Kick-off: motorised panoramic head

A camera rental firm wants a two-axis motorised head that turns a camera about the entrance pupil of its lens and releases the shutter at each position of a spherical panorama. Plan for 600 a year, at a factory cost of €700 or less.

**The work**
- Carry 3.5 kg of camera and lens. Each axis is rated 3.5 N m and 36 deg/s.
- Pan through 360 degrees, and look from straight down to straight up. Land within 1 degree of the commanded angle.
- Suit lenses whose axis lies 30 to 95 mm above the camera's base, and whose pupil lies 60 to 130 mm ahead of its tripod socket. Settings must survive a change of camera.
- For the ground shot, hold the lens at least 200 mm out from the tripod's centre line.
- Keep the lens axis within 270 mm of the tripod's face, and the head under 2.8 kg with batteries.

**What it meets**
- Tripod stud 3/8-16 and camera socket 1/4-20, to ISO 1222.
- The firm's clamps: 38 mm Arca-Swiss dovetail, 45 degree flanks.
- The firm's NP-F550 packs: 7.4 V, 71 x 38 x 21 mm. The supply is 14.8 V.

**The hirers**
- They screw heads onto tripods with 8 N m, by whatever they can grab.
- They forget clamps. The camera must stay on, and nothing may get lost.
- They run packs flat in mid-shot. The camera may then sink at up to 10 deg/s, but not drop.
- They tear leads. The counter staff must be able to replace the control unit and any outside lead without tools.
- They work in dry weather, in dust and blown sand.

We are a small CNC machining shop. There is €20,000 for all tooling, and one fitter assembles, with no machine at the bench.

---

**Two axes through one point**

The pan and tilt axes must cross at the lens's pupil, so the camera needs two slides: one along the tilt axis for lens height, and one along the lens for pupil distance.

I take the camera's centre of mass as 30 mm ahead of its socket. With the pupil at 130 mm, it hangs 100 mm behind the tilt axis: 3.5 x 9.81 x 0.100 = 3.4 N m, plus about 0.2 for the arm. That 3.6 is just over the 3.5 asked of each axis, so I rate the tilt axis at 4 N m.

A yoke would hold the camera from both sides, but it needs a second pillar and bearing, and a gap for the widest body. I choose one pillar with the tilt rotator on top and the camera on a rail beside it.

The upper rail is 190 mm long and reaches 171 mm from the tilt axis. Its corner sweeps a 172 mm radius when the lens looks up. The rotator's square end is 101 mm below the axis and the swivel adapter adds 18, so without more height the arm would strike the lower rail. The missing height becomes the battery block, 58 mm tall, with both packs back to back inside. Packs hung on the side would need a plain spacer as well. The axis now stands 177 mm above the lower rail, which leaves 5 mm, and 8 + 45 + 11 + 177 = 241 mm above the tripod.

For the ground shot the whole pillar swivels half a turn on its adapter, and the camera goes from inboard to outboard. A separate boom would be one more thing to lose. At the slide's end the tallest camera's lens is 306 mm out. With the pillar's weight that puts about 13 N m across the pan axis, and 8 N m on the lower rail where it leaves the rotator. The rail's section modulus there is about 390 mm³, so it sees 21 MPa. Aluminium 6061-T6 yields at about 275 MPa, so it carries that easily.

**Torque in 45 mm of thickness**

A motor and gearhead in line with the output would be the simplest drive. They are 60.5 mm long, and the bearings take 34.5 more. A 95 mm pan unit would put the lens axis at 291 mm, over the limit. So the drive lies lengthwise and turns the corner through module 1 bevels of 18 and 36 teeth. With a 100:1 planetary gearhead that makes 200:1.

The motor is a 35 mm stepper of 0.14 N m, rated 1.5 A and run at 0.94 A. In microsteps it gives 0.14 x 0.94/1.5 x 0.71 - 0.01 = 0.052 N m. At 65% efficiency the joint has 0.052 x 200 x 0.65 = 6.8 N m. I expect about 0.046 N m at 1,200 rpm, which is 36 deg/s: 6.0 N m. A self-locking worm would hold without current, but at 40% it gives 4.2 N m, and 3.1 after the drag below.

At 5 N m the teeth push with 5/0.0153 = 330 N. The pinion gets its own double-row bearing, so the gearhead's shaft carries only torque.

The output spindle is 17 mm, in stainless 303, on two 6903 bearings 27.5 mm between centres. The 13 N m makes 470 N on each, against a static rating of about 2.5 kN. On the pan axis the spindle is fixed to the tripod and the case turns round it with everything above, so no lead winds up.

Gears have play, and a camera rocks in it. A slit collar with an acetal liner grips the output hub, closed by a small spring that takes up wear. I estimate its drag at 0.4 N m one way and 1.1 the other, which leaves 4.9 N m at full speed in the worse sense.

With the current off, the motor's detent holds 0.01 x 200/0.65 = 3.1 N m, and the collar adds 0.4. That is just short of my 3.6, so a relay also closes the tilt windings through resistors and brakes a slipping rotor. A friction brake would hold fully, but costs thickness and money.

**What a hirer leaves loose**

A knurled M8x1 screw in each rotator's nose puts a 5 mm dog into one of four holes in the spindle, after 2.5 turns. At 8 N m and a 10 mm radius it takes 800 N, or 41 MPa in shear. Bending is worse: 6 mm inside the wall, that force puts 155 MPa in the thread's core, and more at its pellet's hole.

One knob clamps both the lower slide and the swivel. It draws a jaw against the rail's dovetail and the cone of the swivel plate together. It meets the stud's head after 0.8 mm, while the jaw still hooks the rail by 1.2 mm. A headed pivot holds the pillar upright meanwhile. A shoulder screw in the rail's side stops the pillar at the outer end. At the inner end pillar and lower stop could run off together if both were loose, so a 2.5 mm pin stands 3.5 mm out of the rail's side there, in the way of their lips. It lies below the rail's top, and the camera clears it.

The camera's stud is necked and captive in its plate, and runs in a closed slot. Each slide has a movable stop that keeps its setting.

The controller straps to the tilt rotator. Both motor leads plug in at each end. The packs drop behind barbs and stand 32 mm out of the block, where a thumb frees them.

**600 heads and one fitter**

The two rotators are the same unit, so I make 1,200 of one housing and cover instead of two sets of 600. A casting die for each half would take most of the tooling money, so they are milled from 6061-T6 and black anodised. That asks for pockets open to the seam and rounded inside corners: R5.5 over most of the depth, R3.2 at the floor, and R1.6 only in the shallow notches for the bearing bracket. The tooling money goes on five small ABS moulds: controller shells, battery cradle, its cap, and a cover over the pan unit's plug.

With no machine at the bench, the 3 mm locating dowels are pressed into 2.98 mm holes on one side and enter 3.03 mm holes on the other. Only shims are picked at assembly.

The fitter bolts the bearing bracket to the gearmotor, sets it in the housing by its two dowels, lowers the spindle into mesh and closes the cover with four screws. The pillar is built on the bench. The lower stop slides onto the rail from its outer end, and the pillar follows. For service the cover comes off again, and the motor unplugs from its socket board.

**Against the brief**

- Payload: met by estimate, to be tested. At a pupil distance of 130 mm, 3.5 kg asks 3.6 N m, and a rating of 3.5 would carry only 3.3 kg there. So the tilt axis is rated at 4 N m, a tenth above that 3.6, and is to be tested at it. The drive gives 4.9 N m. If the reserve proves thin, more current also needs another plug on the motor's windings, as the present one is rated 1 A.
- Torque and speed: 4.9 N m at 36 deg/s by estimate, to be tested.
- Travel: met, 360 degrees of pan and 90 each way in tilt, for cameras that keep within 177 mm of the tilt axis. There are no internal end stops.
- Landing within 1 degree: to be tested. There are no encoders; steps are counted from a declared start.
- Lens height: met, 25 to 107 mm. Pupil distance: met, 50 to 145 mm.
- Settings: met. The lower stop is 5.2 mm tall, as much as the arm's clearance, so it belongs against the adapter and not under the arm.
- Ground shot: met, 241 mm out with the lowest lens.
- Lens axis: met, 241 mm.
- Mass: met. The budget is 2.3 kg with packs, and 2.5 if the milled pieces come out heavy.
- Threads, dovetail, packs and 14.8 V: met, with 3/8-16 and 1/4-20, 38 mm at 45 degrees, and two 7.4 V packs in series.
- 8 N m by hand: not shown, even with the lock in and a grip on the pan unit. The lock screw's bending at the pellet's hole must be worked out against 303's yield of about 240 MPa, and may ask for a stronger steel. If they grip the pillar, the swivel may slip round to its stop. Unlocked, the axis just turns. I estimate that the tripod joint lets go at 6.8 N m, only just above the motor's stall. To be tested. A stalled motor or a forgotten lock could thus let the head unscrew and fall: missed. The output hub needs a self-closing catch on the platform, to be worked out on the firm's tripods.
- Forgotten clamps: met for both knobs, as long as the camera's screw is still in its socket. Beyond that it is missed: the same knob clamps the upper slide and holds the camera. The camera needs a screw of its own, which may thicken the plate. The knob then frees only the slide, and its screw must stay captive in the plate, or plate and camera can run off the rail's outer end. If the lower stop is loose as well, the pin at the lower rail's inner end holds both stop and pillar. None of the changes this list still asks for is in the model below yet, and all of them hold up its release, above all those that keep head and camera from falling. Lost parts: missed too. The lock screws, the camera's screw and those of the stops and anti-twist plates can be unscrewed right out. The screws need retainers that end their travel.
- Flat packs: about 5 deg/s by estimate, to be tested. A torn tilt lead cuts off the brake as well, and at 3.6 N m the camera can then drop. The relay and resistors have to move into the tilt rotator, and the lead needs poles for the coil.
- Tool-free replacement: met for the controller, motor leads and shutter lead. Missed for the battery lead, whose inner end is under a taped lid. It needs a socket in the block's outer wall, for which room beside the packs has to be found.
- Dust: to be tested. There is a close cover, but there are no seals.
- Shutter: released through a lead from the controller; the sequence of a whole panorama is to be tested.
- 600 a year: not shown. One fitter's hours per head are still to be timed.
- Cost: not costed. Quotes and machining times must show whether €700 is kept. The shared rotator, stock gearmotor, missing encoders and missing friction brake serve it.
- Tooling: five small moulds, not costed. The moulder has to price them against the €20,000.

design.py (build123d, millimetres) builds the pieces and their assembly, and ends with product, the parts list, where each made piece names the folder of its shop programs. Its other words: bodies: what moves as one, the first standing still; joins: how the copies of a body hold; joints: a tree, each at 0 in the pose drawn; after: joints that move first; holds_by: the pair that keeps a setting, or hand, or load; stops: copies that meet at the end of a range; couples: gears, screws, belts and cables; followers: pushed along until they touch; springs: their two ends; cables: drawn only; order: each copy with the way it comes from, and how far; show: about six seconds of the product at work; stands: false if it is held, hung or bolted down; mounted: what a wall, door or bench holds; comes_out: pulls right out; in_place: wound, tied or threaded where it sits; limbs: a latch, tab or flap that bends as part of its piece; yearly: how many are made in a year; spec: the ratings, loads, sizes and flows of such a product; aside: pushed off its place meanwhile; drives: what moves each axis; tools: tool points with their payload; unit: two parts of one bought reducer or screw. Part 1 of 4:

FILE: design.py
"""Dual-axis robotic panoramic head: two like rotators, two rails, nadir adapter, battery block and controller."""

import functools
import math
from collections import namedtuple

from build123d import *


# ---------------------------------------------------------------- holes and threads
Thread = namedtuple("Thread", "d depth point", defaults=[True])
Hole = namedtuple("Hole", "d depth lead point angle", defaults=[0, True, 90])
QUARTER, THREE_EIGHTHS = 6.35, 9.525  # 1/4-20 UNC and 3/8-16 UNC, the camera and tripod threads of ISO 1222
PITCH = {2: 0.4, 2.5: 0.45, 3: 0.5, 4: 0.7, 5: 0.8, 6: 1, 8: 1, 15: 1, QUARTER: 1.27, THREE_EIGHTHS: 1.588}
CORE = {2: 1.6, 2.5: 2.05, 3: 2.5, 4: 3.3, 5: 4.2, 6: 5, 8: 7, QUARTER: 5.1, THREE_EIGHTHS: 8}
CLEAR = {2: 2.2, 2.5: 2.9, 3: 3.4, 4: 4.5, 5: 5.3, QUARTER: 6.6, THREE_EIGHTHS: 10}
SUNK_HEAD = {3: (6.72, 90), 4: (8.96, 90), THREE_EIGHTHS: (19.84, 82)}  # diameter and angle: ISO 10642, ASME B18.3
POINT_ANGLE, JIG_POINT, RUN_OUT, THREAD_LEAD = 140, 118, 2, 0.2  # the core hole goes RUN_OUT pitches past the thread
LEAD, EDGE, DOWEL, DOWEL_PRESS = 0.3, 0.8, 3, 2.98  # lead-in of seats, chamfer of outer edges, m6 dowels pressed into undersize holes
DOWEL_PLAY = 0.03  # their mating holes are reamed oversize, so that both dowels of a pair go in
DOWEL_HOLE, DOWEL_SEAT = Hole(DOWEL + DOWEL_PLAY, 4.5, LEAD), Hole(DOWEL_PRESS, 4.5, LEAD)
UP, DOWN, RIGHT, LEFT, REAR, FRONT = (0, 0, 1), (0, 0, -1), (1, 0, 0), (-1, 0, 0), (0, 1, 0), (0, -1, 0)
SIDES = (-1, 1)
TICK_DEPTH, TICK_LENGTHS = 0.2, (2.5, 3.5, 5)  # 90 degree grooves at each 1, 5 and 10 mm

# ---------------------------------------------------------------- rotator: origin on the output axis in the output face, length along +y
WIDTH, NOSE, TAIL, NOSE_RADIUS, TAIL_RADIUS = 48, 23.5, 101, 15, 2.5
SEAM, SEAM_EDGE, SHOULDER, BACK = 29.5, 0.2, 38.5, 45
ARCA, BACK_NOSE_RADIUS, BACK_TAIL, BACK_UNDERCUT = 38, 12, TAIL - 1, 3.5  # Arca-Swiss dovetail, 45 degree flanks
ROOM, ROOM_NOSE, ROOM_TAIL, ROOM_RADIUS, NOSE_ROOM_RADIUS = 21.5, 19.5, 92.5, 5.5, 12.5  # gear room
RIBS = [(16.5, 20, 38.5), (18.2, 72, 78)]  # inner face, from, to: for cover screws and bulkhead, and for dowels
LOCK_WALL, LOCK_WALL_TOP = 16, 22  # the nose is thicker round the lock screw
BEARING_FLOOR, BULKHEAD_FLOOR, MOTOR_FLOOR = 9, 5.5, 1.6
BULKHEAD_BAY, MOTOR_BAY, MOTOR_BAY_HALF, SMALL_RADIUS = 17.5, 29.7, 17.3, 3.2
BORE, OUTSIDE, BEARING_WIDTH, INNER_RING = 17, 30, 7, 21.2  # bearing 6903; seats H7, journals k5
LIP, LIP_BORE, LOW_BEARING, TOP_BEARING, SEAT_LEAD = 2.5, 26.2, 3.5, 31, 0.5
COVER_BAY, COVER_CEILING, SPINE_HALF, SPINE_CEILING, BEARING_RELIEF = 17.5, 36.8, 13.5, 43, 0.4
SPINE = [(21, 40), (50, ROOM_TAIL)]  # from and to; the land between them takes a rail screw
COVER_SCREWS = [(s * x, y) for x, y in ((19.5, 23), (12, 96)) for s in SIDES]
COVER_SCREW_SEAT, COVER_SCREW_HOLE, COVER_TAP = Hole(6, 4, 0, False), Hole(CLEAR[3], SEAM - 3), Thread(3, 5.5)
SEAM_DOWELS = [(s * 21, 75, SEAM) for s in SIDES]
FIXTURE_HOLES, FIXTURE_HOLE = [(s * 19, 75, 0) for s in SIDES], Hole(2.5, 2.5)
LOCK_HEIGHT, LOCK_TAP = 16, Thread(8, NOSE - LOCK_WALL + 2)
END_SCREWS, END_TAP = [(s * 18, TAIL, 24) for s in SIDES], Thread(4, 10.5)
END_DOWELS = [(-18, TAIL, 7), (6, TAIL, 24)]
REDUCER_FLANGE, REDUCER_RIM, REDUCER_LENGTH, REDUCER_SINK = 15, 0.8, 7.5, 0.2
REDUCER_SEAT, REDUCER_TAP = Hole(REDUCER_FLANGE + 0.2, REDUCER_RIM + REDUCER_SINK, 0, False), Thread(THREE_EIGHTHS, 9.5)
RAIL_DOWELS = [(0, s * 14) for s in SIDES]
BACK_DOWELS = RAIL_DOWELS + [(s * 11.5, 0) for s in SIDES]
RAIL_SCREWS, RAIL_TAP = [(0, 45), (0, 96)], Thread(3, 5.5)
BACK_SCALE = (-4.5, 20, 70)  # x, first tick, length
CENTRE_MARKS = [(s * 8.5, s * 11.5) for s in SIDES]  # from and to: the back's centre line, on each side of the reducer

# gear train: 100:1 planetary gearhead and a bevel pair, 200:1 in all, so that it holds the camera without current
MOTOR_AXIS, MOTOR, MOTOR_CORNER, MOTOR_LENGTH = 19.5, 35, 5, 27.5
GEARHEAD, GEARHEAD_FACE, GEARHEAD_LENGTH, GEARHEAD_RATIO = 32, 30, 33, 100
PILOT, SHAFT, SHAFT_FLAT, SHAFT_TIP, FLAT_END, GEARHEAD_CIRCLE = 16, 6, 2.5, 14, 27.5, 26
GEARHEAD_SCREWS = [(sx * GEARHEAD_CIRCLE / 8**0.5, sy * GEARHEAD_CIRCLE / 8**0.5) for sx in SIDES for sy in SIDES]
MODULE, PINION_TEETH, WHEEL_TEETH, FACE_WIDTH, BACKLASH = 1, 18, 36, 6, 0.06
BEVEL_RATIO = WHEEL_TEETH / PINION_TEETH
PINION_HUB, PINION_BEARING, PINION_BEARING_WIDTH, PINION_RING = 10, 19, 7, 12.9  # double-row bearing 3800; seat N7, hub m5
PINION_PRESS, PINION_SHOULDER, SHIM = 0.01, 12.5, 0.5  # the pinion's shoulder and the wheel's shim set the mesh
BULKHEAD_THICK, BULKHEAD_HALF, BULKHEAD_HIGH, BULKHEAD_RADIUS, BULKHEAD_NOSE = 3.5, 16.4, 13.5, 4, 25
EAR_HALF, EAR_DEPTH, EAR_SEAT, EAR_THICK, EAR_SCREW, EAR_NOTCH, NOTCH_RADIUS = 21.2, 11.5, 20.5, 5, 18.8, 25.6, 1.6
EAR_SCREWS, EAR_TAP = [(s * EAR_SCREW, GEARHEAD_FACE, EAR_SEAT) for s in SIDES], Thread(2.5, 6.5)
EAR_DOWEL, EAR_DOWEL_LENGTH, EAR_DOWEL_AT = 2.5, 8, 35  # they locate the pinion to its wheel and take the tooth force
EAR_DOWELS, EAR_DOWEL_HOLE = [(s * EAR_SCREW, EAR_DOWEL_AT, EAR_SEAT) for s in SIDES], Hole(EAR_DOWEL + DOWEL_PLAY, 4, LEAD)

# spindle and output hub
HUB, HUB_FACE, HUB_GAP = 38, 8, 0.5
NUT, NUT_THREAD, NUT_WIDTH, NUT_SEAT, NUT_ROOM = 19, 15, 5, -2.7, 27.2  # hexagon nut, with room for a 19 mm socket
SPINDLE_FOOT, SPINDLE_TOP, SPINDLE_SHOULDER, SPINDLE_COLLAR, WHEEL_SEAT = NUT_SEAT - NUT_WIDTH, 37.7, 20, 22, 22
JOURNAL_FOOT, THREAD_RELIEF, RELIEF_WIDTH, GRIND_RELIEF, GRIND_WIDTH = -2.5, 13.4, 1.6, 16.4, 1.1
COLLAR_FOOT = LOW_BEARING + BEARING_WIDTH
TRIPOD_TAP, SPINDLE_HOLLOW = Thread(THREE_EIGHTHS, 13), Hole(10.5, 26, LEAD)
KEY, KEY_HIGH, KEY_LENGTH, KEY_FLOOR, KEY_TOP, KEYWAY_RADIUS = 5, 3, 6, 6.6, 9.75, 1.3  # low square-ended keys DIN 6885-3 for a 17 mm shaft
HUB_KEY, WHEEL_KEY = 0.4, 26.5  # their middles
HUB_NECK, HUB_NECK_TOP, HUB_PLAY = 25.4, 2.2, 0.02
HUB_DOWELS = [(s * 16, 0) for s in SIDES]
SPINDLE_PROFILE = [
    (NUT_THREAD / 2 - 0.7, SPINDLE_FOOT), (NUT_THREAD / 2, SPINDLE_FOOT + 0.7), (NUT_THREAD / 2, JOURNAL_FOOT),
    (BORE / 2 - LEAD, JOURNAL_FOOT), (BORE / 2, JOURNAL_FOOT + LEAD), (BORE / 2, COLLAR_FOOT), (SPINDLE_SHOULDER / 2, COLLAR_FOOT),
    (SPINDLE_COLLAR / 2, COLLAR_FOOT + 1), (SPINDLE_COLLAR / 2, WHEEL_SEAT), (BORE / 2, WHEEL_SEAT), (BORE / 2, SPINDLE_TOP - 0.5), (BORE / 2 - 0.5, SPINDLE_TOP)]
SPINDLE_GROOVES = [(THREAD_RELIEF, JOURNAL_FOOT - RELIEF_WIDTH, RELIEF_WIDTH), (GRIND_RELIEF, COLLAR_FOOT - GRIND_WIDTH, GRIND_WIDTH), (GRIND_RELIEF, WHEEL_SEAT, GRIND_WIDTH)]
HUB_OUTSIDE = [
    (HUB / 2 - 0.5, -HUB_FACE), (HUB / 2, 0.5 - HUB_FACE), (HUB / 2, -HUB_GAP - LEAD), (HUB / 2 - LEAD, -HUB_GAP), (HUB_NECK / 2, -HUB_GAP),
    (HUB_NECK / 2, HUB_NECK_TOP - LEAD), (HUB_NECK / 2 - LEAD, HUB_NECK_TOP), (INNER_RING / 2, HUB_NECK_TOP), (INNER_RING / 2, LOW_BEARING)]
HUB_INSIDE = [
    (NUT_ROOM / 2 + LEAD, -HUB_FACE), (NUT_ROOM / 2, LEAD - HUB_FACE), (NUT_ROOM / 2, NUT_SEAT), ((BORE + HUB_PLAY) / 2, NUT_SEAT),
    ((BORE + HUB_PLAY) / 2, LOW_BEARING - LEAD), ((BORE + HUB_PLAY) / 2 + LEAD, LOW_BEARING)]

# A spring under the drag screw's head closes the collar round the hub with 23 N and takes up its liner's wear, so that the camera doesn't rock in the backlash.
# Anchored at one lug, the collar tightens itself in one sense of rotation: its liner is of acetal, which slides too easily to grab
DRAG, DRAG_THICK, DRAG_EDGE, DRAG_LIP, LINER, LINER_WIDTH = 46, 5, 0.4, 39, 41, 4
LINER_SEAT, ANCHOR_HOLE = Hole(LINER, LINER_WIDTH + 0.1, LEAD, False), Hole(CLEAR[2.5], DRAG_THICK + 0.5)
LUG_HALF, LUG_END, LUG_RADIUS, LUG_BLEND, SLIT_AT, SLIT = 12, 32, 1.5, 3.5, -6, 1.5
DRAG_SCREW, DRAG_HOLE, DRAG_TAP = (-LUG_HALF, 28.5, -DRAG_THICK / 2), Hole(CLEAR[2], 6), Thread(2, 10.8)
DRAG_SPRING, DRAG_WIRE, DRAG_FITTED, DRAG_FREE, DRAG_SPRING_SEAT = 3.6, 0.7, 4.8, 5.6, Hole(3.8, 2.5, 0, False)
ANCHOR, ANCHOR_SEAT, ANCHOR_TAP = (7, 27), Hole(5, 1.5, 0, False), Thread(2.5, BULKHEAD_FLOOR + 1.2)

# The knurled screw in the nose locks the spindle at each quarter turn: its dog enters a hole in the collar. The head is tightened on its tripod,
# loosened and carried against it. A pellet in its thread keeps it where it is set.
LOCK_HEAD, LOCK_HEAD_LENGTH, LOCK_EDGE, LOCK_GAP = 9.5, 3, 0.4, 2.7
LOCK_DOG, LOCK_DOG_LENGTH, LOCK_STANDOFF, LOCK_NECK, LOCK_NECK_WIDTH = 5, 2.8, 0.3, 6.6, 1.6
LOCK_HOLES, LOCK_HOLE = 4, Hole(LOCK_DOG + 0.1, 2)
LOCK_TRAVEL = LOCK_STANDOFF + LOCK_HOLE.depth + (LOCK_HOLE.d / 2 - LOCK_DOG / 2 + LEAD) / math.tan(math.radians(JIG_POINT / 2))
LOCK_LENGTH = NOSE + LOCK_GAP - LOCK_STANDOFF - SPINDLE_COLLAR / 2
LOCK_PELLET_AT, LOCK_PELLET = -5.5, Hole(2.5, 3)
LOCK_PROFILE = [
    (LOCK_DOG / 2 - LEAD, -LOCK_LENGTH), (LOCK_DOG / 2, LEAD - LOCK_LENGTH), (LOCK_DOG / 2, LOCK_DOG_LENGTH - LOCK_LENGTH),
    (LOCK_NECK / 2, LOCK_DOG_LENGTH - LOCK_LENGTH), (LOCK_TAP.d / 2, LOCK_DOG_LENGTH - LOCK_LENGTH + (LOCK_TAP.d - LOCK_NECK) / 2), (LOCK_TAP.d / 2, 0),
    (LOCK_HEAD / 2 - LOCK_EDGE, 0), (LOCK_HEAD / 2, LOCK_EDGE), (LOCK_HEAD / 2, LOCK_HEAD_LENGTH - LOCK_EDGE), (LOCK_HEAD / 2 - LOCK_EDGE, LOCK_HEAD_LENGTH)]

# socket board in the square end; its JST PH side-entry socket opens in the rotator's side
PCB, SOCKET_HEIGHT = 1.6, 13
SOCKET_BOARD, SOCKET_BOARD_RADIUS, BOARD_PLAY = (10.4, 34), 2, 0.3
SOCKET_MOUTH, PH_SIZE, PH_PINS_BACK, PH_PITCH = SOCKET_BOARD[1] / 2, (9.9, 7.6, 4.8), 6.25, 2
SOCKET_BOARD_AT = WIDTH / 2 - SOCKET_MOUTH
SOCKET_BOARD_HOLES, SOCKET_BOARD_TAP = [(0, s * 6.5 - SOCKET_BOARD_AT) for s in SIDES], Thread(2, 8)
Header = namedtuple("Header", "width depth height proud")  # a keyed socket on a board, and how far its plug stands out
WINDING_HEADER, WINDING_HEADER_AT, WINDING_PITCH = Header(6.75, 3.2, 4.2, 1.4), (0, -SOCKET_BOARD_AT), 1.25  # Molex PicoBlade on the board's back
WIRE_WINDOW, PIN_RELIEF, PIN_RELIEF_DEPTH, WINDOW_CORNER = (10, 7), (10, 4.6), 2.2, 2.2  # for that header, and for the socket's pins
# The moulded plugs of the motor leads stand outside, where fingers take them.
MOTOR_LEAD, PLUG_SECTION, PLUG_RADIUS, BOOT = 4, (10.5, 6.4), 2, (6, 4.8)
PLUG_NECK, PLUG_GRIP, PLUG_LENGTH = 5.5, 10.5, 23
ANGLED_NECK, ANGLED_GRIP, ANGLED_REACH = 0.8, 7, 7.5
ANGLED_LEAD_AT, PLUG_MIDDLE = ANGLED_NECK + ANGLED_GRIP / 2, PH_SIZE[2] / 2
PLUG_WAY, PLUG_WAY_DEPTH = SOCKET_BOARD[0] + 0.4, 5.2  # in what is screwed to the square end

# plug cover on the pan rotator: origin in the middle of its rim
PLUG_COVER, PLUG_COVER_MIDDLE, PLUG_COVER_RADIUS, PLUG_ROOM_RADIUS, WALL, DRAFT = (57, 35, 12), 18, 1.2, 2.5, 2, 1
PLUG_COVER_BOSSES = [(x, PLUG_COVER_MIDDLE - z) for x, _, z in END_SCREWS]
PLUG_COVER_RIB, PLUG_COVER_RIB_AT = 3, -4  # half round, inside each short wall

# ---------------------------------------------------------------- rails: origin on the pivot in the underside, length along +y
RAIL_LENGTH, RAIL_THICK, RAIL_LAND, RAIL_UNDERCUT, RAIL_EDGE, RAIL_RADIUS, SLOT = 190, 11, 1.5, 3, 0.5, 2, 6.5
RAIL_END = RAIL_LENGTH - ARCA / 2
RAIL_POCKET, RAIL_POCKET_DEPTH = (6.5, 14, 20, 163), 8  # from and to across, from and to along
LOWER_SCALE, UPPER_SCALE, LOWER_SLOT = (-4.5, 25, 140), (-4.5, 25, 120), (18, 168)
SLIDE_SCREW, SLIDE_SCREW_TAP = (ARCA / 2, 166.5, 3.4), Thread(3, 5)  # the upright comes off only when this screw is taken out
SLIDE_SHOULDER, SLIDE_SHOULDER_LENGTH, SLIDE_THREAD = 4, 6, 4
RAIL_STOP_PIN, RAIL_STOP_PIN_LENGTH, RAIL_STOP_PIN_PROUD = 2.5, 12, 3.5  # keeps a loose lower stop and upright from the rail's inner end
RAIL_STOP_PIN_AT, RAIL_STOP_PIN_SEAT = (ARCA / 2, 12, 8), Hole(RAIL_STOP_PIN - DOWEL + DOWEL_PRESS, 9)  # in the dovetail's groove, where their lips run
RAIL_BRIDGE, RAIL_BRIDGE_LENGTH = 3.5, 8  # the lower rail's screws sit on bridges deep in its slot
LEVEL, LEVEL_HEIGHT = 16, 5.5
LEVEL_SEAT = Hole(LEVEL + 0.1, LEVEL_HEIGHT, LEAD, False)
SPACER = 7

# ---------------------------------------------------------------- nadir adapter: origin on the swivel axis in the rail's top
BASE_FRONT, BASE_REAR, BASE_HALF, BASE_TOP, BASE_RADIUS = -15.2, 30, 18, 10.5, 2.5
LIP_BOTTOM, LIP_TOP, RAIL_LIP_TIP, DISC_LIP_TIP, LIP_RADIUS = -4, 15.5, 17, 16.2, 2
INDEX_AT, INDEX_LENGTH = 10, 4
RAIL_FLANK = ARCA / 2 + RAIL_LAND  # where the dovetail's flank would meet the rail's top
JAW_OUTER, JAW_RIB, JAW_PLAY, JAW_RADIUS = -26, -16, 0.3, 3.5
# The stud's plain shank passes through the knob's thread and bottoms in the jaw, where a cross pin takes its pull and any torque.
STUD_HEIGHT, STUD_LENGTH, STUD_SHANK, STUD_THREAD, STUD_CAP, STUD_CAP_THICK = 5.5, 68, 4.8, 6, 8, 4
STUD_THREAD_LENGTH, STUD_RELIEF, STUD_RELIEF_WIDTH, STUD_CENTRE = 11, 4.7, 1.6, 1.6
STUD_PROFILE = [
    (STUD_SHANK / 2 - LEAD, -STUD_LENGTH), (STUD_SHANK / 2, LEAD - STUD_LENGTH), (STUD_SHANK / 2, -STUD_THREAD_LENGTH),
    (STUD_THREAD / 2, (STUD_THREAD - STUD_SHANK) / 2 - STUD_THREAD_LENGTH), (STUD_THREAD / 2, 0), (STUD_CAP / 2, 0),
    (STUD_CAP / 2, STUD_CAP_THICK - LEAD), (STUD_CAP / 2 - LEAD, STUD_CAP_THICK)]
STUD_SEAT = Hole(STUD_SHANK + 0.1, 9, LEAD, False)
CROSS_PIN, CROSS_PIN_LENGTH, CROSS_PIN_AT, CROSS_PIN_GRIP = 2, 16, -22.5, 0.04  # a coiled spring pin
CROSS_PIN_SEAT, CROSS_PIN_HOLE = Hole(CROSS_PIN, LIP_TOP - LIP_BOTTOM + 0.1, LEAD), Hole(CROSS_PIN + 0.1, STUD_SHANK)
STUD_HOLE = Hole(CLEAR[5], BASE_REAR - BASE_FRONT + 0.5, LEAD)
SPRING, SPRING_WIRE, SPRING_AT, SPRING_HOLE, SPRING_SEAT = 4.5, 0.5, 13, Hole(5, 7, LEAD, False), Hole(5, 1.5, LEAD, False)
SPRING_FITTED, SPRING_FREE = SPRING_HOLE.depth + SPRING_SEAT.depth + BASE_FRONT - JAW_RIB, 16
GUIDE_LENGTH, GUIDE_SEAT, GUIDE_HOLE = 18, Hole(DOWEL_PRESS, 7), Hole(DOWEL + 0.1, 11.5)  # the jaw's dowels slide in the base
SPRING_LINES = [(s * SPRING_AT, STUD_HEIGHT) for s in SIDES]
THRUST, THRUST_BORE, THRUST_THICK = 35, 15.2, 1
DISC, DISC_NECK, DISC_LAND, DISC_THICK, DISC_SPIGOT, DISC_SPIGOT_HEIGHT, DISC_ROOM = 36, 32, 1, 6.5, 21.5, 1.2, 36.6
SPIGOT_PLAY = 0.1  # as turned; the anodising of plate and block takes 0.035 of it
DISC_FOOT, DISC_TOP = BASE_TOP + THRUST_THICK, DISC_THICK + DISC_SPIGOT_HEIGHT
DISC_FLANK = DISC / 2 + DISC_LAND + DISC_FOOT - BASE_TOP  # where the cone would meet the base's top
DISC_PROFILE = [
    (DISC / 2 - LEAD, 0), (DISC / 2, LEAD), (DISC / 2, DISC_LAND), (DISC_NECK / 2, DISC_LAND + (DISC - DISC_NECK) / 2), (DISC_NECK / 2, DISC_THICK),
    ((DISC_SPIGOT - SPIGOT_PLAY) / 2, DISC_THICK), ((DISC_SPIGOT - SPIGOT_PLAY) / 2, DISC_TOP - LEAD), ((DISC_SPIGOT - SPIGOT_PLAY) / 2 - LEAD, DISC_TOP)]
DISC_SCREW_RADIUS, DISC_SCREW_ANGLES, SCREW_SINK = 13.3, (122, 188, 238), 0.2  # beside the stop pin's groove and the block's access holes
DISC_SCREWS = [(DISC_SCREW_RADIUS * math.cos(math.radians(a)), DISC_SCREW_RADIUS * math.sin(math.radians(a))) for a in DISC_SCREW_ANGLES]
# The pivot's head keeps the swivel plate between two acetal washers, which carry the camera's moment while the knob is open.
PIVOT, PIVOT_HEAD, PIVOT_HEAD_THICK = 15, 21, 2
PIVOT_PLAY = 0.09  # as turned; the plate's 25 um of hard anodising closes its bore by 0.025 and leaves 0.065
PIVOT_SHIM, END_PLAY = 0.2, 0.05  # the shim is picked from 0.1 to 0.5 at assembly, for this play
PIVOT_NECK = DISC_FOOT + DISC_TOP + THRUST_THICK + PIVOT_SHIM + END_PLAY
PIVOT_FOOT, FOOT_PLAY, FOOT_HEIGHT, FOOT_SEAT = (14.3, 9), 0.05, 1.3, 1.5  # an oblong pilot in the base
PIVOT_SCREWS, PIVOT_TAP = [(0, s * 4.9) for s in SIDES], Thread(3, 8)  # one on each side of the stud
PIVOT_PROFILE = [
    ((PIVOT - PIVOT_PLAY) / 2 - LEAD, BASE_TOP), ((PIVOT - PIVOT_PLAY) / 2, BASE_TOP + LEAD), ((PIVOT - PIVOT_PLAY) / 2, PIVOT_NECK), (PIVOT_HEAD / 2, PIVOT_NECK),
    (PIVOT_HEAD / 2, PIVOT_NECK + PIVOT_HEAD_THICK - LEAD), (PIVOT_HEAD / 2 - LEAD, PIVOT_NECK + PIVOT_HEAD_THICK)]
DISC_BORE = [(PIVOT / 2 + LEAD, DISC_TOP), (PIVOT / 2, DISC_TOP - LEAD), (PIVOT / 2, 0)]
SWIVEL_PIN, SWIVEL_DOWEL, SWIVEL_DOWEL_LENGTH, SWIVEL_DOWEL_FOOT = (0, -11.5), 4, 14, 0.5  # bears a hand's 10 N m
SWIVEL_PIN_SEAT = Hole(SWIVEL_DOWEL - DOWEL + DOWEL_PRESS, BASE_TOP + 1, LEAD)
SWIVEL_GROOVE, SWIVEL_GROOVE_DEPTH = 4.6, 3.5
SWIVEL_ARC = 90 - math.degrees((SWIVEL_GROOVE - SWIVEL_DOWEL) / 2 / -SWIVEL_PIN[1])  # each way; the pin then stops at 0 and 180 degrees
SLIDE_PIN_AT, SLIDE_PIN_SEAT, SLIDE_PIN_PROUD = 23, Hole(DOWEL_PRESS, 6, LEAD), 4.5  # under the fixed lip; it meets the screw in the rail's side
NADIR_KNOB, NADIR_KNOB_LENGTH, KNOB_WASHER = 22, 17, 1
KNOB_TRAVEL, STUD_HEAD = 0.8, JAW_RIB - STUD_SEAT.depth + STUD_LENGTH - BASE_REAR  # the knob meets the stud's head while the jaw still hooks the rail
NADIR_KNOB_TAP = Thread(STUD_THREAD, NADIR_KNOB_LENGTH + 2)
NADIR_KNOB_WELL = Hole(STUD_CAP + 0.5, KNOB_WASHER + NADIR_KNOB_LENGTH - STUD_HEAD + KNOB_TRAVEL, 0, False)
NADIR_KNOB_PROFILE = [
    (NADIR_KNOB / 2 - 1, 0), (NADIR_KNOB / 2, 1), (NADIR_KNOB / 2, NADIR_KNOB_LENGTH - 1), (NADIR_KNOB / 2 - 1, NADIR_KNOB_LENGTH)]

# lower rail stop: origin in the rail's top, in the middle of its width
STOP_WIDTH, STOP_TOP, STOP_OUTER, STOP_INNER, STOP_RADIUS, STOP_SLIT, STOP_JAW_OUTER, STOP_HEEL = 8, 5.2, -24, 14.5, 2, 1, 24, 0.9
STOP_JAW_RADIUS, STOP_JAW_PLAY = 1.5, 0.1
STOP_TAP, STOP_JAW_HOLE = Thread(2.5, 8), Hole(CLEAR[2.5], STOP_JAW_OUTER - STOP_INNER - STOP_SLIT + 0.2)

# ---------------------------------------------------------------- battery block: origin in the middle of its inner face, +y down, +z outward
BLOCK, BLOCK_LENGTH, BLOCK_RADIUS, BLOCK_EDGE, BLOCK_PROUD = 58, 46, 6, 1, 2
LID, LID_THICK, LID_RADIUS, LID_PLAY, LID_EDGE = 52.4, 1.5, 4, 0.1, 0.4
BATTERY_BOARD, BATTERY_BOARD_ROOM, BATTERY_BOARD_RADIUS, BATTERY_BOARD_SEAT = 50, 50.4, 3, 5.2
BAY, BAY_RADIUS, BAY_DEPTH = (49, 44.6), 9, 42
MOUTH, MOUTH_RADIUS, MOUTH_DEPTH = (46.8, 39.4), 6.2, 4.5  # guides packs of up to 21 mm
MOUTH_LEAD, MOUTH_LEAD_ANGLE = 3, 30  # draws in a pack that still rides on its barb
FACE_SEAM = 0.4  # a groove round the outer face, like the lid's joint on the inner one
FLANGE_NOTCH, FLANGE_NOTCH_RADIUS = (14.8, 17, 23.6), 2.2  # width, from and to: the mouth carries the cradle's free end
BATTERY_BOARD_HOLES, BATTERY_BOARD_TAP = [(s * 22.3, -s * 22.3) for s in SIDES], Thread(2, 5.5)
BATTERY, BATTERY_RADIUS, BATTERY_GAP = (20.5, 38.4, 70.8), 6, 2.4  # Sony NP-F550
CONTACT, CONTACT_LENGTH, CONTACT_COLLAR, CONTACT_TAIL, CONTACT_HOLE = 2.8, 8.4, 4, 1.5, 1.7  # NP-F pins
CONTACT_HEIGHT, CONTACT_SPREAD = 4, 32
CONTACT_PROFILE = [
    (CONTACT_TAIL / 2 - 0.2, -2.4), (CONTACT_TAIL / 2, -2.2), (CONTACT_TAIL / 2, 0), (CONTACT_COLLAR / 2, 0), (CONTACT_COLLAR / 2, 1),
    (CONTACT / 2, 1), (CONTACT / 2, CONTACT_LENGTH - 0.6), (CONTACT / 2 - 0.6, CONTACT_LENGTH)]
CRADLE_LENGTH, CRADLE_HALF, CRADLE_WEB, CRADLE_FRAME, CRADLE_FLANGE, FLANGE_THICK = 78, 22, 2, 4.4, 14, 2.5
CRADLE_FOOT, CRADLE_BOSS = (BATTERY_GAP, 6), (7, 5)  # length and width; the packs stop on the foot
FLANGE_END, FLANGE_TAPER = 7, 35  # the flanges narrow from the mouth to their free end
RUNNERS = [(-16.5, 2), (0, 3), (16.5, 2)]  # middle and width
TONGUE, TONGUE_THICK, TONGUE_AT, TONGUE_LENGTH, TONGUE_ROOT, TONGUE_SLOT, TONGUE_GAP = 9, 2, 8.2, 27, 4, 1.5, 0.4
BARB, BARB_WIDTH, BARB_LAND, BARB_PLAY = 1.8, 7, 0.5, 0.4  # a pack's free end has 1.3 of play across the barb
TAB_FROM, TAB_END, TAB_THICK, TAB_RADIUS, TAB_PLAY = 75, 88, 1.6, 2.5, 0.3  # each tongue runs on past the cap; a thumb frees its pack there with 4 N
CAP_THICK, CAP_ROUND, CAP_LUG = 1.6, 1.2, (1, 1.5)  # the cap keeps the tongues from being bent the wrong way; two lugs clock it on the middle runner, which takes its screw
CRADLE_SCREWS, CRADLE_PILOT = [(0, s * 9) for s in SIDES], Hole(1.8, 5.6, 0, False)
CONTACTS = [(sx * (CRADLE_FRAME / 2 + CONTACT_HEIGHT), sy * CONTACT_SPREAD / 2) for sx in SIDES for sy in SIDES]
LID_PUSH, LID_PUSH_HOLE = (-14, 0), 4  # a rod through this hole in the board pushes the taped lid out
BATTERY_HEADER, BATTERY_HEADER_AT = Header(4.2, 4.5, 1.4, 0.15), (2.5, 21.3)  # Molex Pico-EZmate, under the lid
BATTERY_WIRE_WAY, BATTERY_WIRE_HOLE = (12, 20.5), 5  # its plug comes through the board here
BLOCK_SCREW_HOLE, BLOCK_ACCESS, BLOCK_SCREW_GRIP = Hole(CLEAR[4], 6), 8, 4
PLUG_POCKET_RADIUS = 2.2
BLOCK_TAP, SPIGOT_SEAT = Thread(3, 7.8), Hole(DISC_SPIGOT, 4.8, LEAD, False)  # the seat also houses the pivot's head
# The battery lead's strain relief is moulded on its jacket; its barb locks behind the block's wall.
RELIEF_WALL, RELIEF_BARB, RELIEF_BARB_LENGTH, RELIEF_FLANGE, RELIEF_LENGTH, RELIEF_POCKET = (BLOCK - BATTERY_BOARD_ROOM) / 2, 7, 2.2, 8, 6, (7, 14, 19.5)
BATTERY_LEAD, BATTERY_LEAD_EXIT, BATTERY_LEAD_HOLE = 3.4, (BLOCK / 2, 18.5, 15), Hole(5.5, RELIEF_WALL + 0.5, LEAD, False)
RELIEF_TIP = -RELIEF_WALL - RELIEF_BARB_LENGTH

# ---------------------------------------------------------------- camera mount: origin on the camera screw in the rail's top, y along the rail
PLATE, PLATE_THICK, PLATE_LIP, PLATE_RADIUS, PLATE_PLAY = (62, 38), 5.5, -LIP_BOTTOM, 3, 0.1  # its lips hook the Arca-Swiss dovetail
PAD, PAD_AT, PAD_THICK, PAD_RADIUS, PAD_SINK = (15, 32), 11.5, 2, 2.2, 0.5
TWIST_WIDTH, TWIST_THICK, TWIST_SEAT, TWIST_AT, TWIST_FROM, TWIST_RISE, TWIST_BEND = 10, 1.5, 3, 26, -16, 12, 1.5
TWIST_SCREWS, TWIST_TAP, TWIST_SLOT = (-8, 2), Thread(3, PLATE_LIP + TWIST_SEAT + 1.2), 22
CAMERA_KNOB, CAMERA_KNOB_THICK, KNOB_LOBES, LOBE_CUT, LOBE_DEPTH, KNOB_BOSS, KNOB_BOSS_LENGTH = 30, 10, 6, 10, 2.5, 14, 2
CAMERA_KNOB_TAP, CAMERA_WASHER, CAMERA_STUD_PROUD, CAMERA_STUD = Thread(QUARTER, CAMERA_KNOB_THICK + 3), 1.6, 4.5, 32
STUD_TIP, STUD_NECK, STUD_NECK_END, STUD_KNOB_THREAD, STUD_EDGE = 4.8, 4.7, 13.5, 9.5, 0.6  # the neck runs free in the plate's thread, which keeps the stud captive
STUD_WELL, PLATE_TAP = Hole(7, 3.5, 0, False), Thread(QUARTER, 4.6)  # the tip draws back into the well
CAMERA_STUD_PROFILE = [(QUARTER / 2 - STUD_EDGE, 0), (QUARTER / 2, STUD_EDGE), (QUARTER / 2, CAMERA_STUD - STUD_EDGE), (QUARTER / 2 - STUD_EDGE, CAMERA_STUD)]
CAMERA_KNOB_PROFILE = [
    (KNOB_BOSS / 2 - LEAD, 0), (KNOB_BOSS / 2, LEAD), (KNOB_BOSS / 2, KNOB_BOSS_LENGTH), (CAMERA_KNOB / 2 - EDGE, KNOB_BOSS_LENGTH),
    (CAMERA_KNOB / 2, KNOB_BOSS_LENGTH + EDGE), (CAMERA_KNOB / 2, CAMERA_KNOB_THICK - EDGE), (CAMERA_KNOB / 2 - EDGE, CAMERA_KNOB_THICK)]
UPPER_STOP, UPPER_STOP_RADIUS, TONGUE_PLAY, UPPER_STOP_TONGUE, STOP_WASHER = (14, 10, 5.5), 1.5, 0.2, 4, 1.6
UPPER_STOP_TAP = Thread(4, UPPER_STOP[2] + UPPER_STOP_TONGUE + 1.6)

# ---------------------------------------------------------------- controller: origin in the middle of its back, +y up, +z to its face
CASE, CASE_SEAM, CASE_RADIUS, CASE_ROUND, CASE_STANDOFF = (44, 80, 25), 4.5, 4, 3, 3
MAIN_BOARD, MAIN_BOARD_RADIUS, MAIN_BOARD_SEAT = (39.4, 75.4), 2, 4
CASE_SCREWS, CASE_SCREW_HOLE, CASE_SCREW_SEAT, CASE_BOSS, POST, POST_PILOT = [(sx * 16, sy * 22) for sx in SIDES for sy in SIDES], 2.4, (4.5, 2), 7, 4.6, (1.7, 7)
STRAP, STRAP_THICK, STRAP_AT, BRIDGE, BRIDGE_THICK = 20, 1.4, 7, 20, 1.5
FEET = [(-3, s * 32) for s in SIDES]
DISPLAY_AT, DISPLAY_OPENING, WINDOW, WINDOW_THICK, WINDOW_RADIUS = 19, (24, 13), (30, 20), 1, 2
KEYPAD_AT, KEYPAD, KEYPAD_SINK, TAIL_SLOT_AT, TAIL_SLOT = -12, (33, 28), 0.6, (4.5, -21), (10, 2)  # the tail has 7 ways at 1 mm, and is 8 wide
Port = namedtuple("Port", "x end width height mouth", defaults=[39.5])
JACK_LENGTH = 11.5
SHUTTER_PORT, AUX_PORT, POWER_PORT = Port(-1.5, 1, 5, 4.5), Port(-11, 1, 6, 5.5), Port(14, -1, 6, 7)  # 2.5 mm, 3.5 mm and 3.5 x 1.35 jacks
TILT_PORT, PAN_PORT = Port(8, 1, PH_SIZE[0], PH_SIZE[2]), Port(4, -1, PH_SIZE[0], PH_SIZE[2])  # all open in the case's ends
PORTS = [TILT_PORT, PAN_PORT, SHUTTER_PORT, AUX_PORT, POWER_PORT]
DISPLAY_HEADER, DISPLAY_HEADER_AT = Header(6, 2.9, 4.25, 1.9), (4.3, 19.6)  # JST SH
KEYPAD_SOCKET, KEYPAD_SOCKET_AT, TAIL_SIZE = (12.2, 5.3, 1.9), (TAIL_SLOT_AT[0], -18), (8, 0.3)  # flip-lock socket for the film tail

# ---------------------------------------------------------------- the head as it stands
TRIPOD_FACE, UPRIGHT_AT, TILT_FACE, TILT_POSE, CAMERA_AT, CASE_AT = 60, 96, 77, 2.5, 100, (99, 248)
RAIL_TOP = TRIPOD_FACE + HUB_FACE + BACK + RAIL_THICK
BLOCK_MIDDLE = RAIL_TOP + DISC_FOOT + DISC_THICK + BLOCK / 2
TILT_HEIGHT = BLOCK_MIDDLE + BLOCK / 2 + TAIL
SWIVEL_IN_BLOCK = UPRIGHT_AT - TILT_FACE + BLOCK_PROUD
CAMERA_SEAT = PLATE_THICK - PAD_SINK + PAD_THICK
LENS_HEIGHT = TILT_FACE - HUB_FACE - SPACER - RAIL_THICK - CAMERA_SEAT
CAMERA_BACK, MOUNT_AHEAD = 20, 35  # of the camera screw
MOST_LENS_HEIGHT, LEAST_LENS_HEIGHT, MOST_CAMERA_AT, LEAST_CAMERA_AT = 107, 25, 145, 50
SLIDE_PIN = (SLIDE_PIN_AT, SLIDE_SCREW[1] - (SLIDE_SHOULDER + DOWEL) / 2 - UPRIGHT_AT - MOST_LENS_HEIGHT + LENS_HEIGHT)
LOWER_STOP_END = RAIL_STOP_PIN_AT[1] + RAIL_STOP_PIN / 2 + STOP_WIDTH + BASE_HALF - UPRIGHT_AT
UPPER_SLOT = (LEAST_CAMERA_AT - PLATE[1] / 2 - UPPER_STOP[1], MOST_CAMERA_AT + QUARTER / 2)


# ================================================================ features
def on(normal, points):
    """Places on a face that looks along normal."""
    return Locations(*[Plane(origin=p, z_dir=normal) for p in points])


def level(points, z):
    return [(x, y, z) for x, y, *_ in points]


def closed(profile):
    """An outside profile, closed along the axis."""
    return [(0, profile[0][1]), *profile, (0, profile[-1][1])]


def turned(profile):
    corners = [p for p, q in zip(profile, profile[1:] + profile[:1]) if math.dist(p, q) > 1e-6]
    return Solid.revolve(Face(Wire.make_polygon([(r, 0, z) for r, z in corners])), 360, Axis.Z)


def point_of(d, angle=POINT_ANGLE):
    return d / 2 / math.tan(math.radians(angle / 2))


def drilled(hole, point_angle=POINT_ANGLE):
    r, tip = hole.d / 2, point_of(hole.d, point_angle) * hole.point
    add(turned([(0, 0), (r + hole.lead, 0), (r, -point_of(2 * hole.lead, hole.angle)), (r, -hole.depth), (0, -hole.depth - tip)]), mode=Mode.SUBTRACT)


def tapped(thread):
    r, core, floor = thread.d / 2, CORE[thread.d] / 2, thread.depth + RUN_OUT * PITCH[thread.d]
    tip = point_of(2 * core) * thread.point
    add(turned([(0, 0), (r + THREAD_LEAD, 0), (r, -THREAD_LEAD), (r, -thread.depth), (core, -thread.depth), (core, -floor), (0, -floor - tip)]), mode=Mode.SUBTRACT)


def countersunk(d, depth, sink=0.0):
    """A through hole for a countersunk screw whose head lies sink below the face."""
    head, angle = SUNK_HEAD[d]
    return Hole(CLEAR[d], depth, (head - CLEAR[d]) / 2 + sink * math.tan(math.radians(angle / 2)), True, angle)


def span(x0, x1, y0, y1, radius=0.0, mode=Mode.ADD):
    """A rectangle between two corners, in a sketch."""
    with Locations(((x0 + x1) / 2, (y0 + y1) / 2)):
        size = abs(x1 - x0), abs(y1 - y0)
        RectangleRounded(*size, radius, mode=mode) if radius else Rectangle(*size, mode=mode)


def bar(x0, x1, y0, y1, z0, z1, mode=Mode.ADD):
    with Locations(((x0 + x1) / 2, (y0 + y1) / 2, (z0 + z1) / 2)):
        Box(abs(x1 - x0), abs(y1 - y0), abs(z1 - z0), mode=mode)


def rod(d, z0, z1, mode=Mode.ADD):
    with Locations((0, 0, (z0 + z1) / 2)):
        Cylinder(d / 2, abs(z1 - z0), mode=mode)


def ring(outside, bore, z0, z1, mode=Mode.ADD):
    add(turned([(bore / 2, z0), (outside / 2, z0), (outside / 2, z1), (bore / 2, z1)]), mode=mode)


def prism(corners, y0, y1, mode=Mode.ADD):
    """An outline of (x, z) corners, run along y."""
    add(Solid.extrude(Face(Wire.make_polygon([(x, y0, z) for x, z in corners])), (0, y1 - y0, 0)), mode=mode)


def rim(part, z):
    """The outer edges of a part at one height."""
    return max(part.faces().filter_by(Plane.XY).filter_by_position(Axis.Z, z - 1e-4, z + 1e-4), key=lambda f: f.area).outer_wire().edges()


def tick_length(mm):
    return TICK_LENGTHS[(mm % 5 == 0) + (mm % 10 == 0)]


def engraved(scale, z):
    x, first, length = scale
    grooves = [
        Solid.extrude(Face(Wire.make_polygon([(x, y - TICK_DEPTH, z), (x, y + TICK_DEPTH, z), (x, y, z - TICK_DEPTH)])), (-tick_length(y), 0, 0))
        for y in range(first, first + length + 1)]
    add(grooves, mode=Mode.SUBTRACT)


def dovetail_grooves(floor, undercut, y0, y1):
    for s in SIDES:
        prism([(s * (ARCA / 2 - undercut), floor), (s * (ARCA / 2 + 1), floor), (s * (ARCA / 2 + 1), floor + undercut + 1)], y0, y1, Mode.SUBTRACT)


# ================================================================ rotator
def rotator_outline(width=WIDTH, nose=NOSE, radius=NOSE_RADIUS, tail=TAIL):
    with BuildSketch() as outline:
        span(-width / 2, width / 2, -nose, tail)
        fillet(outline.vertices().group_by(Axis.Y)[-1], TAIL_RADIUS)
        fillet(outline.vertices().group_by(Axis.Y)[0], radius)
    return outline.sketch


def back_outline():
    return rotator_outline(ARCA, ARCA / 2, BACK_NOSE_RADIUS, BACK_TAIL)


def gear_room(front, radius):
    """The room between the walls, from y = front to the square end, past the ribs."""
    side = [(ROOM, front)]
    for face, y0, y1 in RIBS:
        side += [(ROOM, y0 - ROOM + face), (face, y0), (face, y1), (ROOM, y1 + ROOM - face)]
    side.append((ROOM, ROOM_TAIL))
    with BuildSketch() as room:
        Polygon(*side, *[(-x, y) for x, y in reversed(side)], align=None)
        fillet(room.vertices().filter_by_position(Axis.Y, front + 1, TAIL), ROOM_RADIUS)
        fillet(room.vertices().group_by(Axis.Y)[0], radius)
    return room.sketch


def spine():
    """The deepest pockets of the cover, under its dovetail."""
    with BuildSketch() as pockets:
        for front, rear in SPINE:
            span(-SPINE_HALF, SPINE_HALF, front, rear, SMALL_RADIUS)
    return pockets.sketch


def wide_bay(front):
    """The gear room behind a step that lies between the first ribs."""
    face, y0, y1 = RIBS[0]
    side = [(face, front), (face, y1), (ROOM, y1 + ROOM - face)]
    for face, y0, y1 in RIBS[1:]:
        side += [(ROOM, y0 - ROOM + face), (face, y0), (face, y1), (ROOM, y1 + ROOM - face)]
    side.append((ROOM, ROOM_TAIL))
    with BuildSketch() as room:
        Polygon(*side, *[(-x, y) for x, y in reversed(side)], align=None)
        fillet(room.vertices(), ROOM_RADIUS)
    return room.sketch


def motor_bay():
    face, _, y1 = RIBS[0]
    side = [(face - 1, MOTOR_BAY), (face - 1, y1 + 2), (MOTOR_BAY_HALF, y1 + 8), (MOTOR_BAY_HALF, ROOM_TAIL)]
    with BuildSketch() as room:
        Polygon(*side, *[(-x, y) for x, y in reversed(side)], align=None)
        fillet(room.vertices(), SMALL_RADIUS)
    return room.sketch


def ear_notches():
    with BuildSketch() as notches:
        span(-ROOM, ROOM, EAR_NOTCH, RIBS[0][2] + 12, NOTCH_RADIUS)
    return notches.sketch


def hollow(sketch, z0, z1):
    extrude(Plane.XY.offset(z0) * sketch, z1 - z0, dir=UP, mode=Mode.SUBTRACT)


END_FACE = Plane(origin=(SOCKET_BOARD_AT, TAIL, SOCKET_HEIGHT), x_dir=UP, z_dir=REAR)  # its y is the rotator's x
SOCKET_SCREWS = [(SOCKET_BOARD_AT + y, TAIL - PCB, SOCKET_HEIGHT) for _, y in SOCKET_BOARD_HOLES]

def socket_board_seat():
    """It runs out through the side."""
    width, length = [size / 2 + BOARD_PLAY for size in SOCKET_BOARD]
    with BuildSketch(END_FACE) as seat:
        span(-width, width, -length, length + width, SOCKET_BOARD_RADIUS + BOARD_PLAY)
    return seat.sketch


def behind_socket_board(place, size):
    with BuildSketch(END_FACE) as pocket, Locations(place):
        RectangleRounded(*size, WINDOW_CORNER)
    return pocket.sketch


def wire_window():
    return behind_socket_board(WINDING_HEADER_AT, WIRE_WINDOW)


def pin_relief():
    return behind_socket_board((0, SOCKET_MOUTH - PH_PINS_BACK), PIN_RELIEF)


@functools.cache
def make_housing():
    with BuildPart() as housing:
        extrude(rotator_outline(), SEAM)
        chamfer(rim(housing.part, 0), EDGE)
        chamfer(rim(housing.part, SEAM), SEAM_EDGE)
        hollow(gear_room(-ROOM_NOSE, NOSE_ROOM_RADIUS), LOCK_WALL_TOP, SEAM)
        hollow(gear_room(-LOCK_WALL, NOSE_ROOM_RADIUS), BEARING_FLOOR, SEAM)
        hollow(wide_bay(BULKHEAD_BAY), BULKHEAD_FLOOR, SEAM)
        hollow(motor_bay(), MOTOR_FLOOR, SEAM)
        hollow(ear_notches(), EAR_SEAT, SEAM)
        with on(UP, [(0, 0, BEARING_FLOOR)]):
            drilled(Hole(OUTSIDE, BEARING_FLOOR - LIP, SEAT_LEAD, False))
        with on(DOWN, [(0, 0, 0)]):
            drilled(Hole(LIP_BORE, LIP, LEAD, False))
        with on(DOWN, level(COVER_SCREWS, 0)):
            drilled(COVER_SCREW_SEAT)
        with on(UP, level(COVER_SCREWS, SEAM)):
            drilled(COVER_SCREW_HOLE)
        with on(UP, SEAM_DOWELS):
            drilled(DOWEL_SEAT)
        with on(UP, EAR_SCREWS):
            tapped(EAR_TAP)
        with on(UP, EAR_DOWELS):
            drilled(EAR_DOWEL_HOLE)
        with on(DOWN, FIXTURE_HOLES):
            drilled(FIXTURE_HOLE)
        with on(DOWN, level([ANCHOR], 0)):
            tapped(ANCHOR_TAP)
        with on(FRONT, [(0, -NOSE, LOCK_HEIGHT)]):
            tapped(LOCK_TAP)
        # square end: seat of the socket board, window for the motor's wires, mounting holes
        extrude(socket_board_seat(), -PCB, mode=Mode.SUBTRACT)
        extrude(wire_window(), ROOM_TAIL - TAIL, mode=Mode.SUBTRACT)
        extrude(pin_relief(), -PCB - PIN_RELIEF_DEPTH, mode=Mode.SUBTRACT)
        with on(REAR, SOCKET_SCREWS):
            tapped(SOCKET_BOARD_TAP)
        with on(REAR, END_SCREWS):
            tapped(END_TAP)
        with on(REAR, END_DOWELS):
            drilled(DOWEL_HOLE)
    return housing.part


@functools.cache
def make_cover():
    with BuildPart() as cover:
        extrude(Plane.XY.offset(SEAM) * rotator_outline(), SHOULDER - SEAM)
        chamfer(rim(cover.part, SHOULDER), EDGE)
        chamfer(rim(cover.part, SEAM), SEAM_EDGE)
        extrude(Plane.XY.offset(SHOULDER - 1) * back_outline(), BACK - SHOULDER + 1)
        chamfer(rim(cover.part, BACK), RAIL_EDGE)
        dovetail_grooves(SHOULDER, BACK_UNDERCUT, -NOSE, TAIL)
        hollow(gear_room(-ROOM_NOSE, NOSE_ROOM_RADIUS), SEAM, TOP_BEARING)
        hollow(wide_bay(COVER_BAY), SEAM, COVER_CEILING)
        hollow(spine(), SEAM, SPINE_CEILING)
        with on(DOWN, [(0, 0, TOP_BEARING)]):
            drilled(Hole(OUTSIDE, BEARING_WIDTH, SEAT_LEAD, False))
            drilled(Hole(LIP_BORE, BEARING_WIDTH + BEARING_RELIEF, 0, False))
        with on(DOWN, level(COVER_SCREWS, SEAM)):
            tapped(COVER_TAP)
        with on(DOWN, SEAM_DOWELS):
            drilled(DOWEL_HOLE)
        with on(UP, [(0, 0, BACK)]):
            drilled(REDUCER_SEAT)
        with on(UP, [(0, 0, BACK - REDUCER_SEAT.depth)]):
            tapped(REDUCER_TAP)
        with on(UP, level(BACK_DOWELS, BACK)):
            drilled(DOWEL_HOLE)
        with on(UP, level(RAIL_SCREWS, BACK)):
            tapped(RAIL_TAP)
        engraved(BACK_SCALE, BACK)
        for y0, y1 in CENTRE_MARKS:
            prism([(-TICK_DEPTH, BACK), (TICK_DEPTH, BACK), (0, BACK - TICK_DEPTH)], y0, y1, Mode.SUBTRACT)
    return cover.part


# The drive's pieces lie about the motor's axis: z along it from the output axis, x toward the cover.
EAR_FROM = EAR_SEAT - MOTOR_AXIS
BULKHEAD_FRONT = GEARHEAD_FACE - BULKHEAD_THICK
NOSE_FRONT = BULKHEAD_FRONT - PINION_BEARING_WIDTH
EAR_HOLES, EAR_HOLE = [(EAR_FROM + EAR_THICK, x, y) for x, y, _ in EAR_SCREWS], Hole(CLEAR[2.5], EAR_THICK + 0.5)
EAR_SEATS, EAR_DOWEL_SEAT = [(EAR_FROM + EAR_THICK, x, y) for x, y, _ in EAR_DOWELS], Hole(EAR_DOWEL - DOWEL + DOWEL_PRESS, EAR_THICK + 1, LEAD)
PILOT_HOLE, GEARHEAD_HOLE = Hole(PILOT + 0.05, BULKHEAD_THICK, LEAD, False), Hole(CLEAR[3], GEARHEAD_FACE - NOSE_FRONT + 0.5)
PINION_SEAT = Hole(PINION_BEARING - 2 * PINION_PRESS, PINION_BEARING_WIDTH, LEAD, False)


def bulkhead_outline():
    with BuildSketch() as outline:
        RectangleRounded(2 * BULKHEAD_HIGH, 2 * BULKHEAD_HALF, BULKHEAD_RADIUS)
        span(EAR_FROM, EAR_FROM + EAR_THICK, -EAR_HALF, EAR_HALF)
        with Locations(*[(x, s * BULKHEAD_HALF) for x in (EAR_FROM - NOTCH_RADIUS, EAR_FROM + EAR_THICK + NOTCH_RADIUS) for s in SIDES]):
            Circle(NOTCH_RADIUS, mode=Mode.SUBTRACT)  # reliefs at the ears' roots
    return outline.sketch


def bulkhead_nose():
    with BuildSketch() as nose:
        RectangleRounded(BULKHEAD_NOSE, BULKHEAD_NOSE, BULKHEAD_RADIUS)
    return nose.sketch


@functools.cache
def make_bulkhead():
    with BuildPart() as bulkhead:
        extrude(Plane.XY.offset(BULKHEAD_FRONT) * bulkhead_outline(), EAR_DEPTH, dir=UP)
        bar(-BULKHEAD_HIGH, BULKHEAD_HIGH, -BULKHEAD_HALF, BULKHEAD_HALF, GEARHEAD_FACE, BULKHEAD_FRONT + EAR_DEPTH, Mode.SUBTRACT)
        extrude(Plane.XY.offset(NOSE_FRONT) * bulkhead_nose(), PINION_BEARING_WIDTH, dir=UP)
        with on(DOWN, [(0, 0, NOSE_FRONT)]):
            drilled(PINION_SEAT)
        with on(UP, [(0, 0, GEARHEAD_FACE)]):
            drilled(PILOT_HOLE)
        with on(DOWN, level(GEARHEAD_SCREWS, NOSE_FRONT)):
            drilled(GEARHEAD_HOLE)
        with on(RIGHT, EAR_HOLES):
            drilled(EAR_HOLE)
        with on(RIGHT, EAR_SEATS):
            drilled(EAR_DOWEL_SEAT)
    return bulkhead.part


def keyways():
    with BuildSketch(Plane.YZ.offset(KEY_FLOOR)) as ways, Locations((0, HUB_KEY), (0, WHEEL_KEY)):
        RectangleRounded(KEY, KEY_LENGTH + 2 * KEYWAY_RADIUS, KEYWAY_RADIUS)
    return ways.sketch


def lock_holes():
    return [Rot(0, 0, 360 * n / LOCK_HOLES) * Plane(origin=(SPINDLE_COLLAR / 2, 0, LOCK_HEIGHT), z_dir=RIGHT).location for n in range(LOCK_HOLES)]


@functools.cache
def make_spindle():
    with BuildPart() as spindle:
        with BuildSketch(Plane.XZ):
            Polygon(*closed(SPINDLE_PROFILE), align=None)
        revolve(axis=Axis.Z)
        for d, z, width in SPINDLE_GROOVES:
            ring(SPINDLE_COLLAR, d, z, z + width, Mode.SUBTRACT)
        rod(CORE[THREE_EIGHTHS], SPINDLE_FOOT, SPINDLE_TOP, Mode.SUBTRACT)
        with on(DOWN, [(0, 0, SPINDLE_FOOT)]):
            tapped(TRIPOD_TAP)
        with on(UP, [(0, 0, SPINDLE_TOP)]):
            drilled(SPINDLE_HOLLOW)
        extrude(keyways(), KEY_HIGH, mode=Mode.SUBTRACT)
        with Locations(*lock_holes()):
            drilled(LOCK_HOLE, JIG_POINT)
    return spindle.part


@functools.cache
def make_hub():
    with BuildPart() as hub:
        with BuildSketch(Plane.XZ):
            Polygon(*HUB_OUTSIDE, *reversed(HUB_INSIDE), align=None)
        revolve(axis=Axis.Z)
        bar(0, KEY_TOP, -KEY / 2, KEY / 2, NUT_SEAT, LOW_BEARING, Mode.SUBTRACT)
        with on(DOWN, level(HUB_DOWELS, -HUB_FACE)):
            drilled(DOWEL_HOLE)
    return hub.part


def collar_outline():
    with BuildSketch() as outline:
        Circle(DRAG / 2)
        span(-LUG_HALF, LUG_HALF, 0, LUG_END)
        fillet(outline.vertices().filter_by_position(Axis.Y, 10, DRAG / 2), LUG_BLEND)
        fillet(outline.vertices().group_by(Axis.Y)[-1], LUG_RADIUS)
    return outline.sketch


@functools.cache
def make_drag_collar():
    with BuildPart() as collar:
        extrude(collar_outline(), -DRAG_THICK)
        chamfer(rim(collar.part, -DRAG_THICK), DRAG_EDGE)
        rod(DRAG_LIP, -DRAG_THICK, 0, Mode.SUBTRACT)
        with on(UP, [(0, 0, 0)]):
            drilled(LINER_SEAT)
        bar(SLIT_AT - SLIT / 2, SLIT_AT + SLIT / 2, 0, LUG_END, -DRAG_THICK, 0, Mode.SUBTRACT)
        with on(LEFT, [DRAG_SCREW]):
            drilled(DRAG_SPRING_SEAT)
            drilled(DRAG_HOLE)
            tapped(DRAG_TAP)
        with on(DOWN, level([ANCHOR], -DRAG_THICK)):
            drilled(ANCHOR_SEAT)
            drilled(ANCHOR_HOLE)
    return collar.part


def make_drag_spring():
    return washer(DRAG_SPRING, DRAG_SPRING - 2 * DRAG_WIRE, DRAG_FITTED)


LOCK_PELLET_MOUTH = (LOCK_TAP.d / 2, 0, LOCK_PELLET_AT)


@functools.cache
def make_lock_screw():
    with BuildPart() as screw:
        with BuildSketch(Plane.XZ):
            Polygon(*closed(LOCK_PROFILE), align=None)
        revolve(axis=Axis.Z)
        ring(LOCK_HEAD, LOCK_NECK, -LOCK_NECK_WIDTH, 0, Mode.SUBTRACT)
        with on(RIGHT, [LOCK_PELLET_MOUTH]):
            drilled(LOCK_PELLET, JIG_POINT)
    return screw.part


def bare_board(size, radius, holes):
    with BuildPart() as board:
        with BuildSketch():
            RectangleRounded(*size, radius)
            for d, places in holes:
                with Locations(*places):
                    Circle(d / 2, mode=Mode.SUBTRACT)
        extrude(amount=PCB)
    return board.part


def make_socket_board():
    return bare_board(SOCKET_BOARD, SOCKET_BOARD_RADIUS, [(CLEAR[2], SOCKET_BOARD_HOLES)])


def drafted_cup(width, length, radius, z0, z1, edge):
    """A rounded box that tapers from z0 to z1, where its edge is rounded."""
    with BuildPart() as cup:
        with BuildSketch(Plane.XY.offset(z0)):
            RectangleRounded(width, length, radius)
        extrude(amount=z1 - z0, taper=DRAFT)
        if edge:
            fillet(rim(cup.part, z1), edge)
    return cup.part


def cone(d, z0, z1, draft=DRAFT):
    """A boss or core pin, d across at z0, that grows toward z1."""
    return turned([(0, z0), (d / 2, z0), (d / 2 + abs(z1 - z0) * math.tan(math.radians(draft)), z1), (0, z1)])


def notch(plane, width, z0, z1, depth):
    """An opening in a shell's wall that is wider at the rim z0 than at z1."""
    more = abs(z1 - z0) * math.tan(math.radians(2 * DRAFT))
    corners = [(-width / 2 - more, 0, z0), (width / 2 + more, 0, z0), (width / 2, 0, z1), (-width / 2, 0, z1)]
    return plane * Solid.extrude(Face(Wire.make_polygon(corners)), (0, -depth, 0))


def plug_cover_room():
    width, length, depth = PLUG_COVER
    return drafted_cup(width - 2 * WALL, length - 2 * WALL, PLUG_ROOM_RADIUS, 0, depth - WALL, 0.8)


def plug_cover_notch():
    return notch(Location((PLUG_COVER[0] / 2 + 1, PLUG_COVER_MIDDLE - SOCKET_HEIGHT, 0), -90), PLUG_WAY, 0, PLUG_WAY_DEPTH, WALL + 1.5)


def plug_cover_wells():
    return [Pos(x, y) * cone(7.4, 2.5, PLUG_COVER[2]) for x, y in PLUG_COVER_BOSSES]
